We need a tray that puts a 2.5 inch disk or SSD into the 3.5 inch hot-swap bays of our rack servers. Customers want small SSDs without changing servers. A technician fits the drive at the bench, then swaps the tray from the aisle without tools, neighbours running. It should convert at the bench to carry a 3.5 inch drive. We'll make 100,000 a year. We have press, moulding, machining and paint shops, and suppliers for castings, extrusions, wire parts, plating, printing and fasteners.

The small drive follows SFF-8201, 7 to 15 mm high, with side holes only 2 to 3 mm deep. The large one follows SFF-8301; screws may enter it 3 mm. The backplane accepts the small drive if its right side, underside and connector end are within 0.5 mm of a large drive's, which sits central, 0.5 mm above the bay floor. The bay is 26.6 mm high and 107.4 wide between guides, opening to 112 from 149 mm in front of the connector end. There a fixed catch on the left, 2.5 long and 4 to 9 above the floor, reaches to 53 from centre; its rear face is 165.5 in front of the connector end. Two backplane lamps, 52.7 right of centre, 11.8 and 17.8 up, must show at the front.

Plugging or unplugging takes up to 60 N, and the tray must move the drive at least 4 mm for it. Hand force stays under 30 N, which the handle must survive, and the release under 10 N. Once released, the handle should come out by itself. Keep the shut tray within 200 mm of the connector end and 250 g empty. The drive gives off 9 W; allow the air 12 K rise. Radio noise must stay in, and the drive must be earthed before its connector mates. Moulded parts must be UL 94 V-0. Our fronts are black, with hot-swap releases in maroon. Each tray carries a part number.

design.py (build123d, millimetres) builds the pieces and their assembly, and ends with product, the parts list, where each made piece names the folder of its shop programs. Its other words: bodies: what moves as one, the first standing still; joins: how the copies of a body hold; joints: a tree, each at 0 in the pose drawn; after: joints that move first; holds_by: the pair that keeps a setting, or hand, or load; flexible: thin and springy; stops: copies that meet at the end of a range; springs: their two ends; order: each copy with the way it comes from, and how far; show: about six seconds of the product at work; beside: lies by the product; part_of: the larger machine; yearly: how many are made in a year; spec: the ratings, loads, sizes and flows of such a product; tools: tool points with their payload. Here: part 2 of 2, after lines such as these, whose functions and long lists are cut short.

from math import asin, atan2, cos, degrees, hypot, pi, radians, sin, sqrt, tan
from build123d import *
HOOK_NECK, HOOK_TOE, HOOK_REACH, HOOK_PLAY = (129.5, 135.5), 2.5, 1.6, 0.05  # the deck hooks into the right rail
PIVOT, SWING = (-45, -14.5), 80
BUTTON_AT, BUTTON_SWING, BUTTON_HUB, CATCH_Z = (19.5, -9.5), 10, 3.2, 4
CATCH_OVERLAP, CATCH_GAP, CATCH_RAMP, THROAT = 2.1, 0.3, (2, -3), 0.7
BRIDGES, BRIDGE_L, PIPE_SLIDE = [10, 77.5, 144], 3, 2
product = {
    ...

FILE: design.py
    "order": [
        {"put": ["Adapter plate-1"]},
        {"put": ["Left rail-1"], "from": [-1, 0, 0], "travel": 10},
        {"put": ["Plate screw-1", "Plate screw-2"], "from": [-1, 0, 0], "travel": 10},
        {"put": ["Right rail-1"], "path": [[0, -HOOK_TOE, 0], [10, 0, 0]]},
        {"put": ["Plate screw-3"], "from": [1, 0, 0], "travel": 10},
        {"put": ["Light pipes-1"], "path": [[0, -PIPE_SLIDE, 0], [12, 0, 0]]},
        {"group": "front", "steps": [
            {"put": ["Bezel-1"]},
            {"put": ["Button spring-1"], "from": [0, -1, 0], "travel": 30},
            {"put": ["Button-1"], "from": [0, -1, 0], "travel": 30},
            {"put": ["Pin-2"], "from": [0, 0, -1], "travel": 15},
            {"group": "handle", "steps": [{"put": ["Lever-1"]}, {"put": ["Lever spring-1"], "from": [0, 0, -1], "travel": 10}]},
            {"put": ["@handle"], "path": [[-CATCH_OVERLAP, 0, 0], [0, -30, 0]]},
            {"put": ["Pin-1"], "from": [0, 0, -1], "travel": 15},
            {"put": ["Shield-1"], "from": [0, 1, 0], "travel": 30}]},
        {"put": ["@front"], "from": [0, -1, 0], "travel": 30},
        {"put": ["Bezel screw-1"], "from": [-1, 0, 0], "travel": 10},
        {"put": ["Bezel screw-2"], "from": [1, 0, 0], "travel": 10},
        {"put": ["Label-1"], "from": [-1, 0, 0], "travel": 10},
        {"put": ["Drive screw-1", "Drive screw-2", "Drive screw-3", "Drive screw-4", "Plate screw-4"], "from": [0, 0, 1], "travel": 10},
    ],
    "show": [{"move": {"button": BUTTON_SWING}, "seconds": 0.8}, {"move": {"lever": SWING}, "seconds": 1.2}, {"move": {"button": 0}, "seconds": 0.8},
             {"move": {"lever": 5}, "seconds": 1.8}, {"move": {"button": 8, "lever": 1.5}, "seconds": 0.6},
             {"move": {"lever": 0}, "seconds": 0.3}, {"move": {"button": 0}, "seconds": 0.5}],
    "spec": {
        "size": [110, 177, 27], "grams": 210,
        # The plate seats the small drive, and the rails have a large drive's holes; the server's own bay follows no standard
        "mates": [["Adapter plate-1", "drive 2.5 bay"], ["Left rail-1", "drive 3.5 bay"]],
        "swap": {"pull": [0, -1, 0], "grip": "Lever-1", "release": "button", "tools": False},
        "air": {"in": [0, -1, 0], "watts": 9, "rise": 12},
        "loads": [{"joint": "lever", "newtons": 30}, {"joint": "button", "newtons": 10}],
    },
}
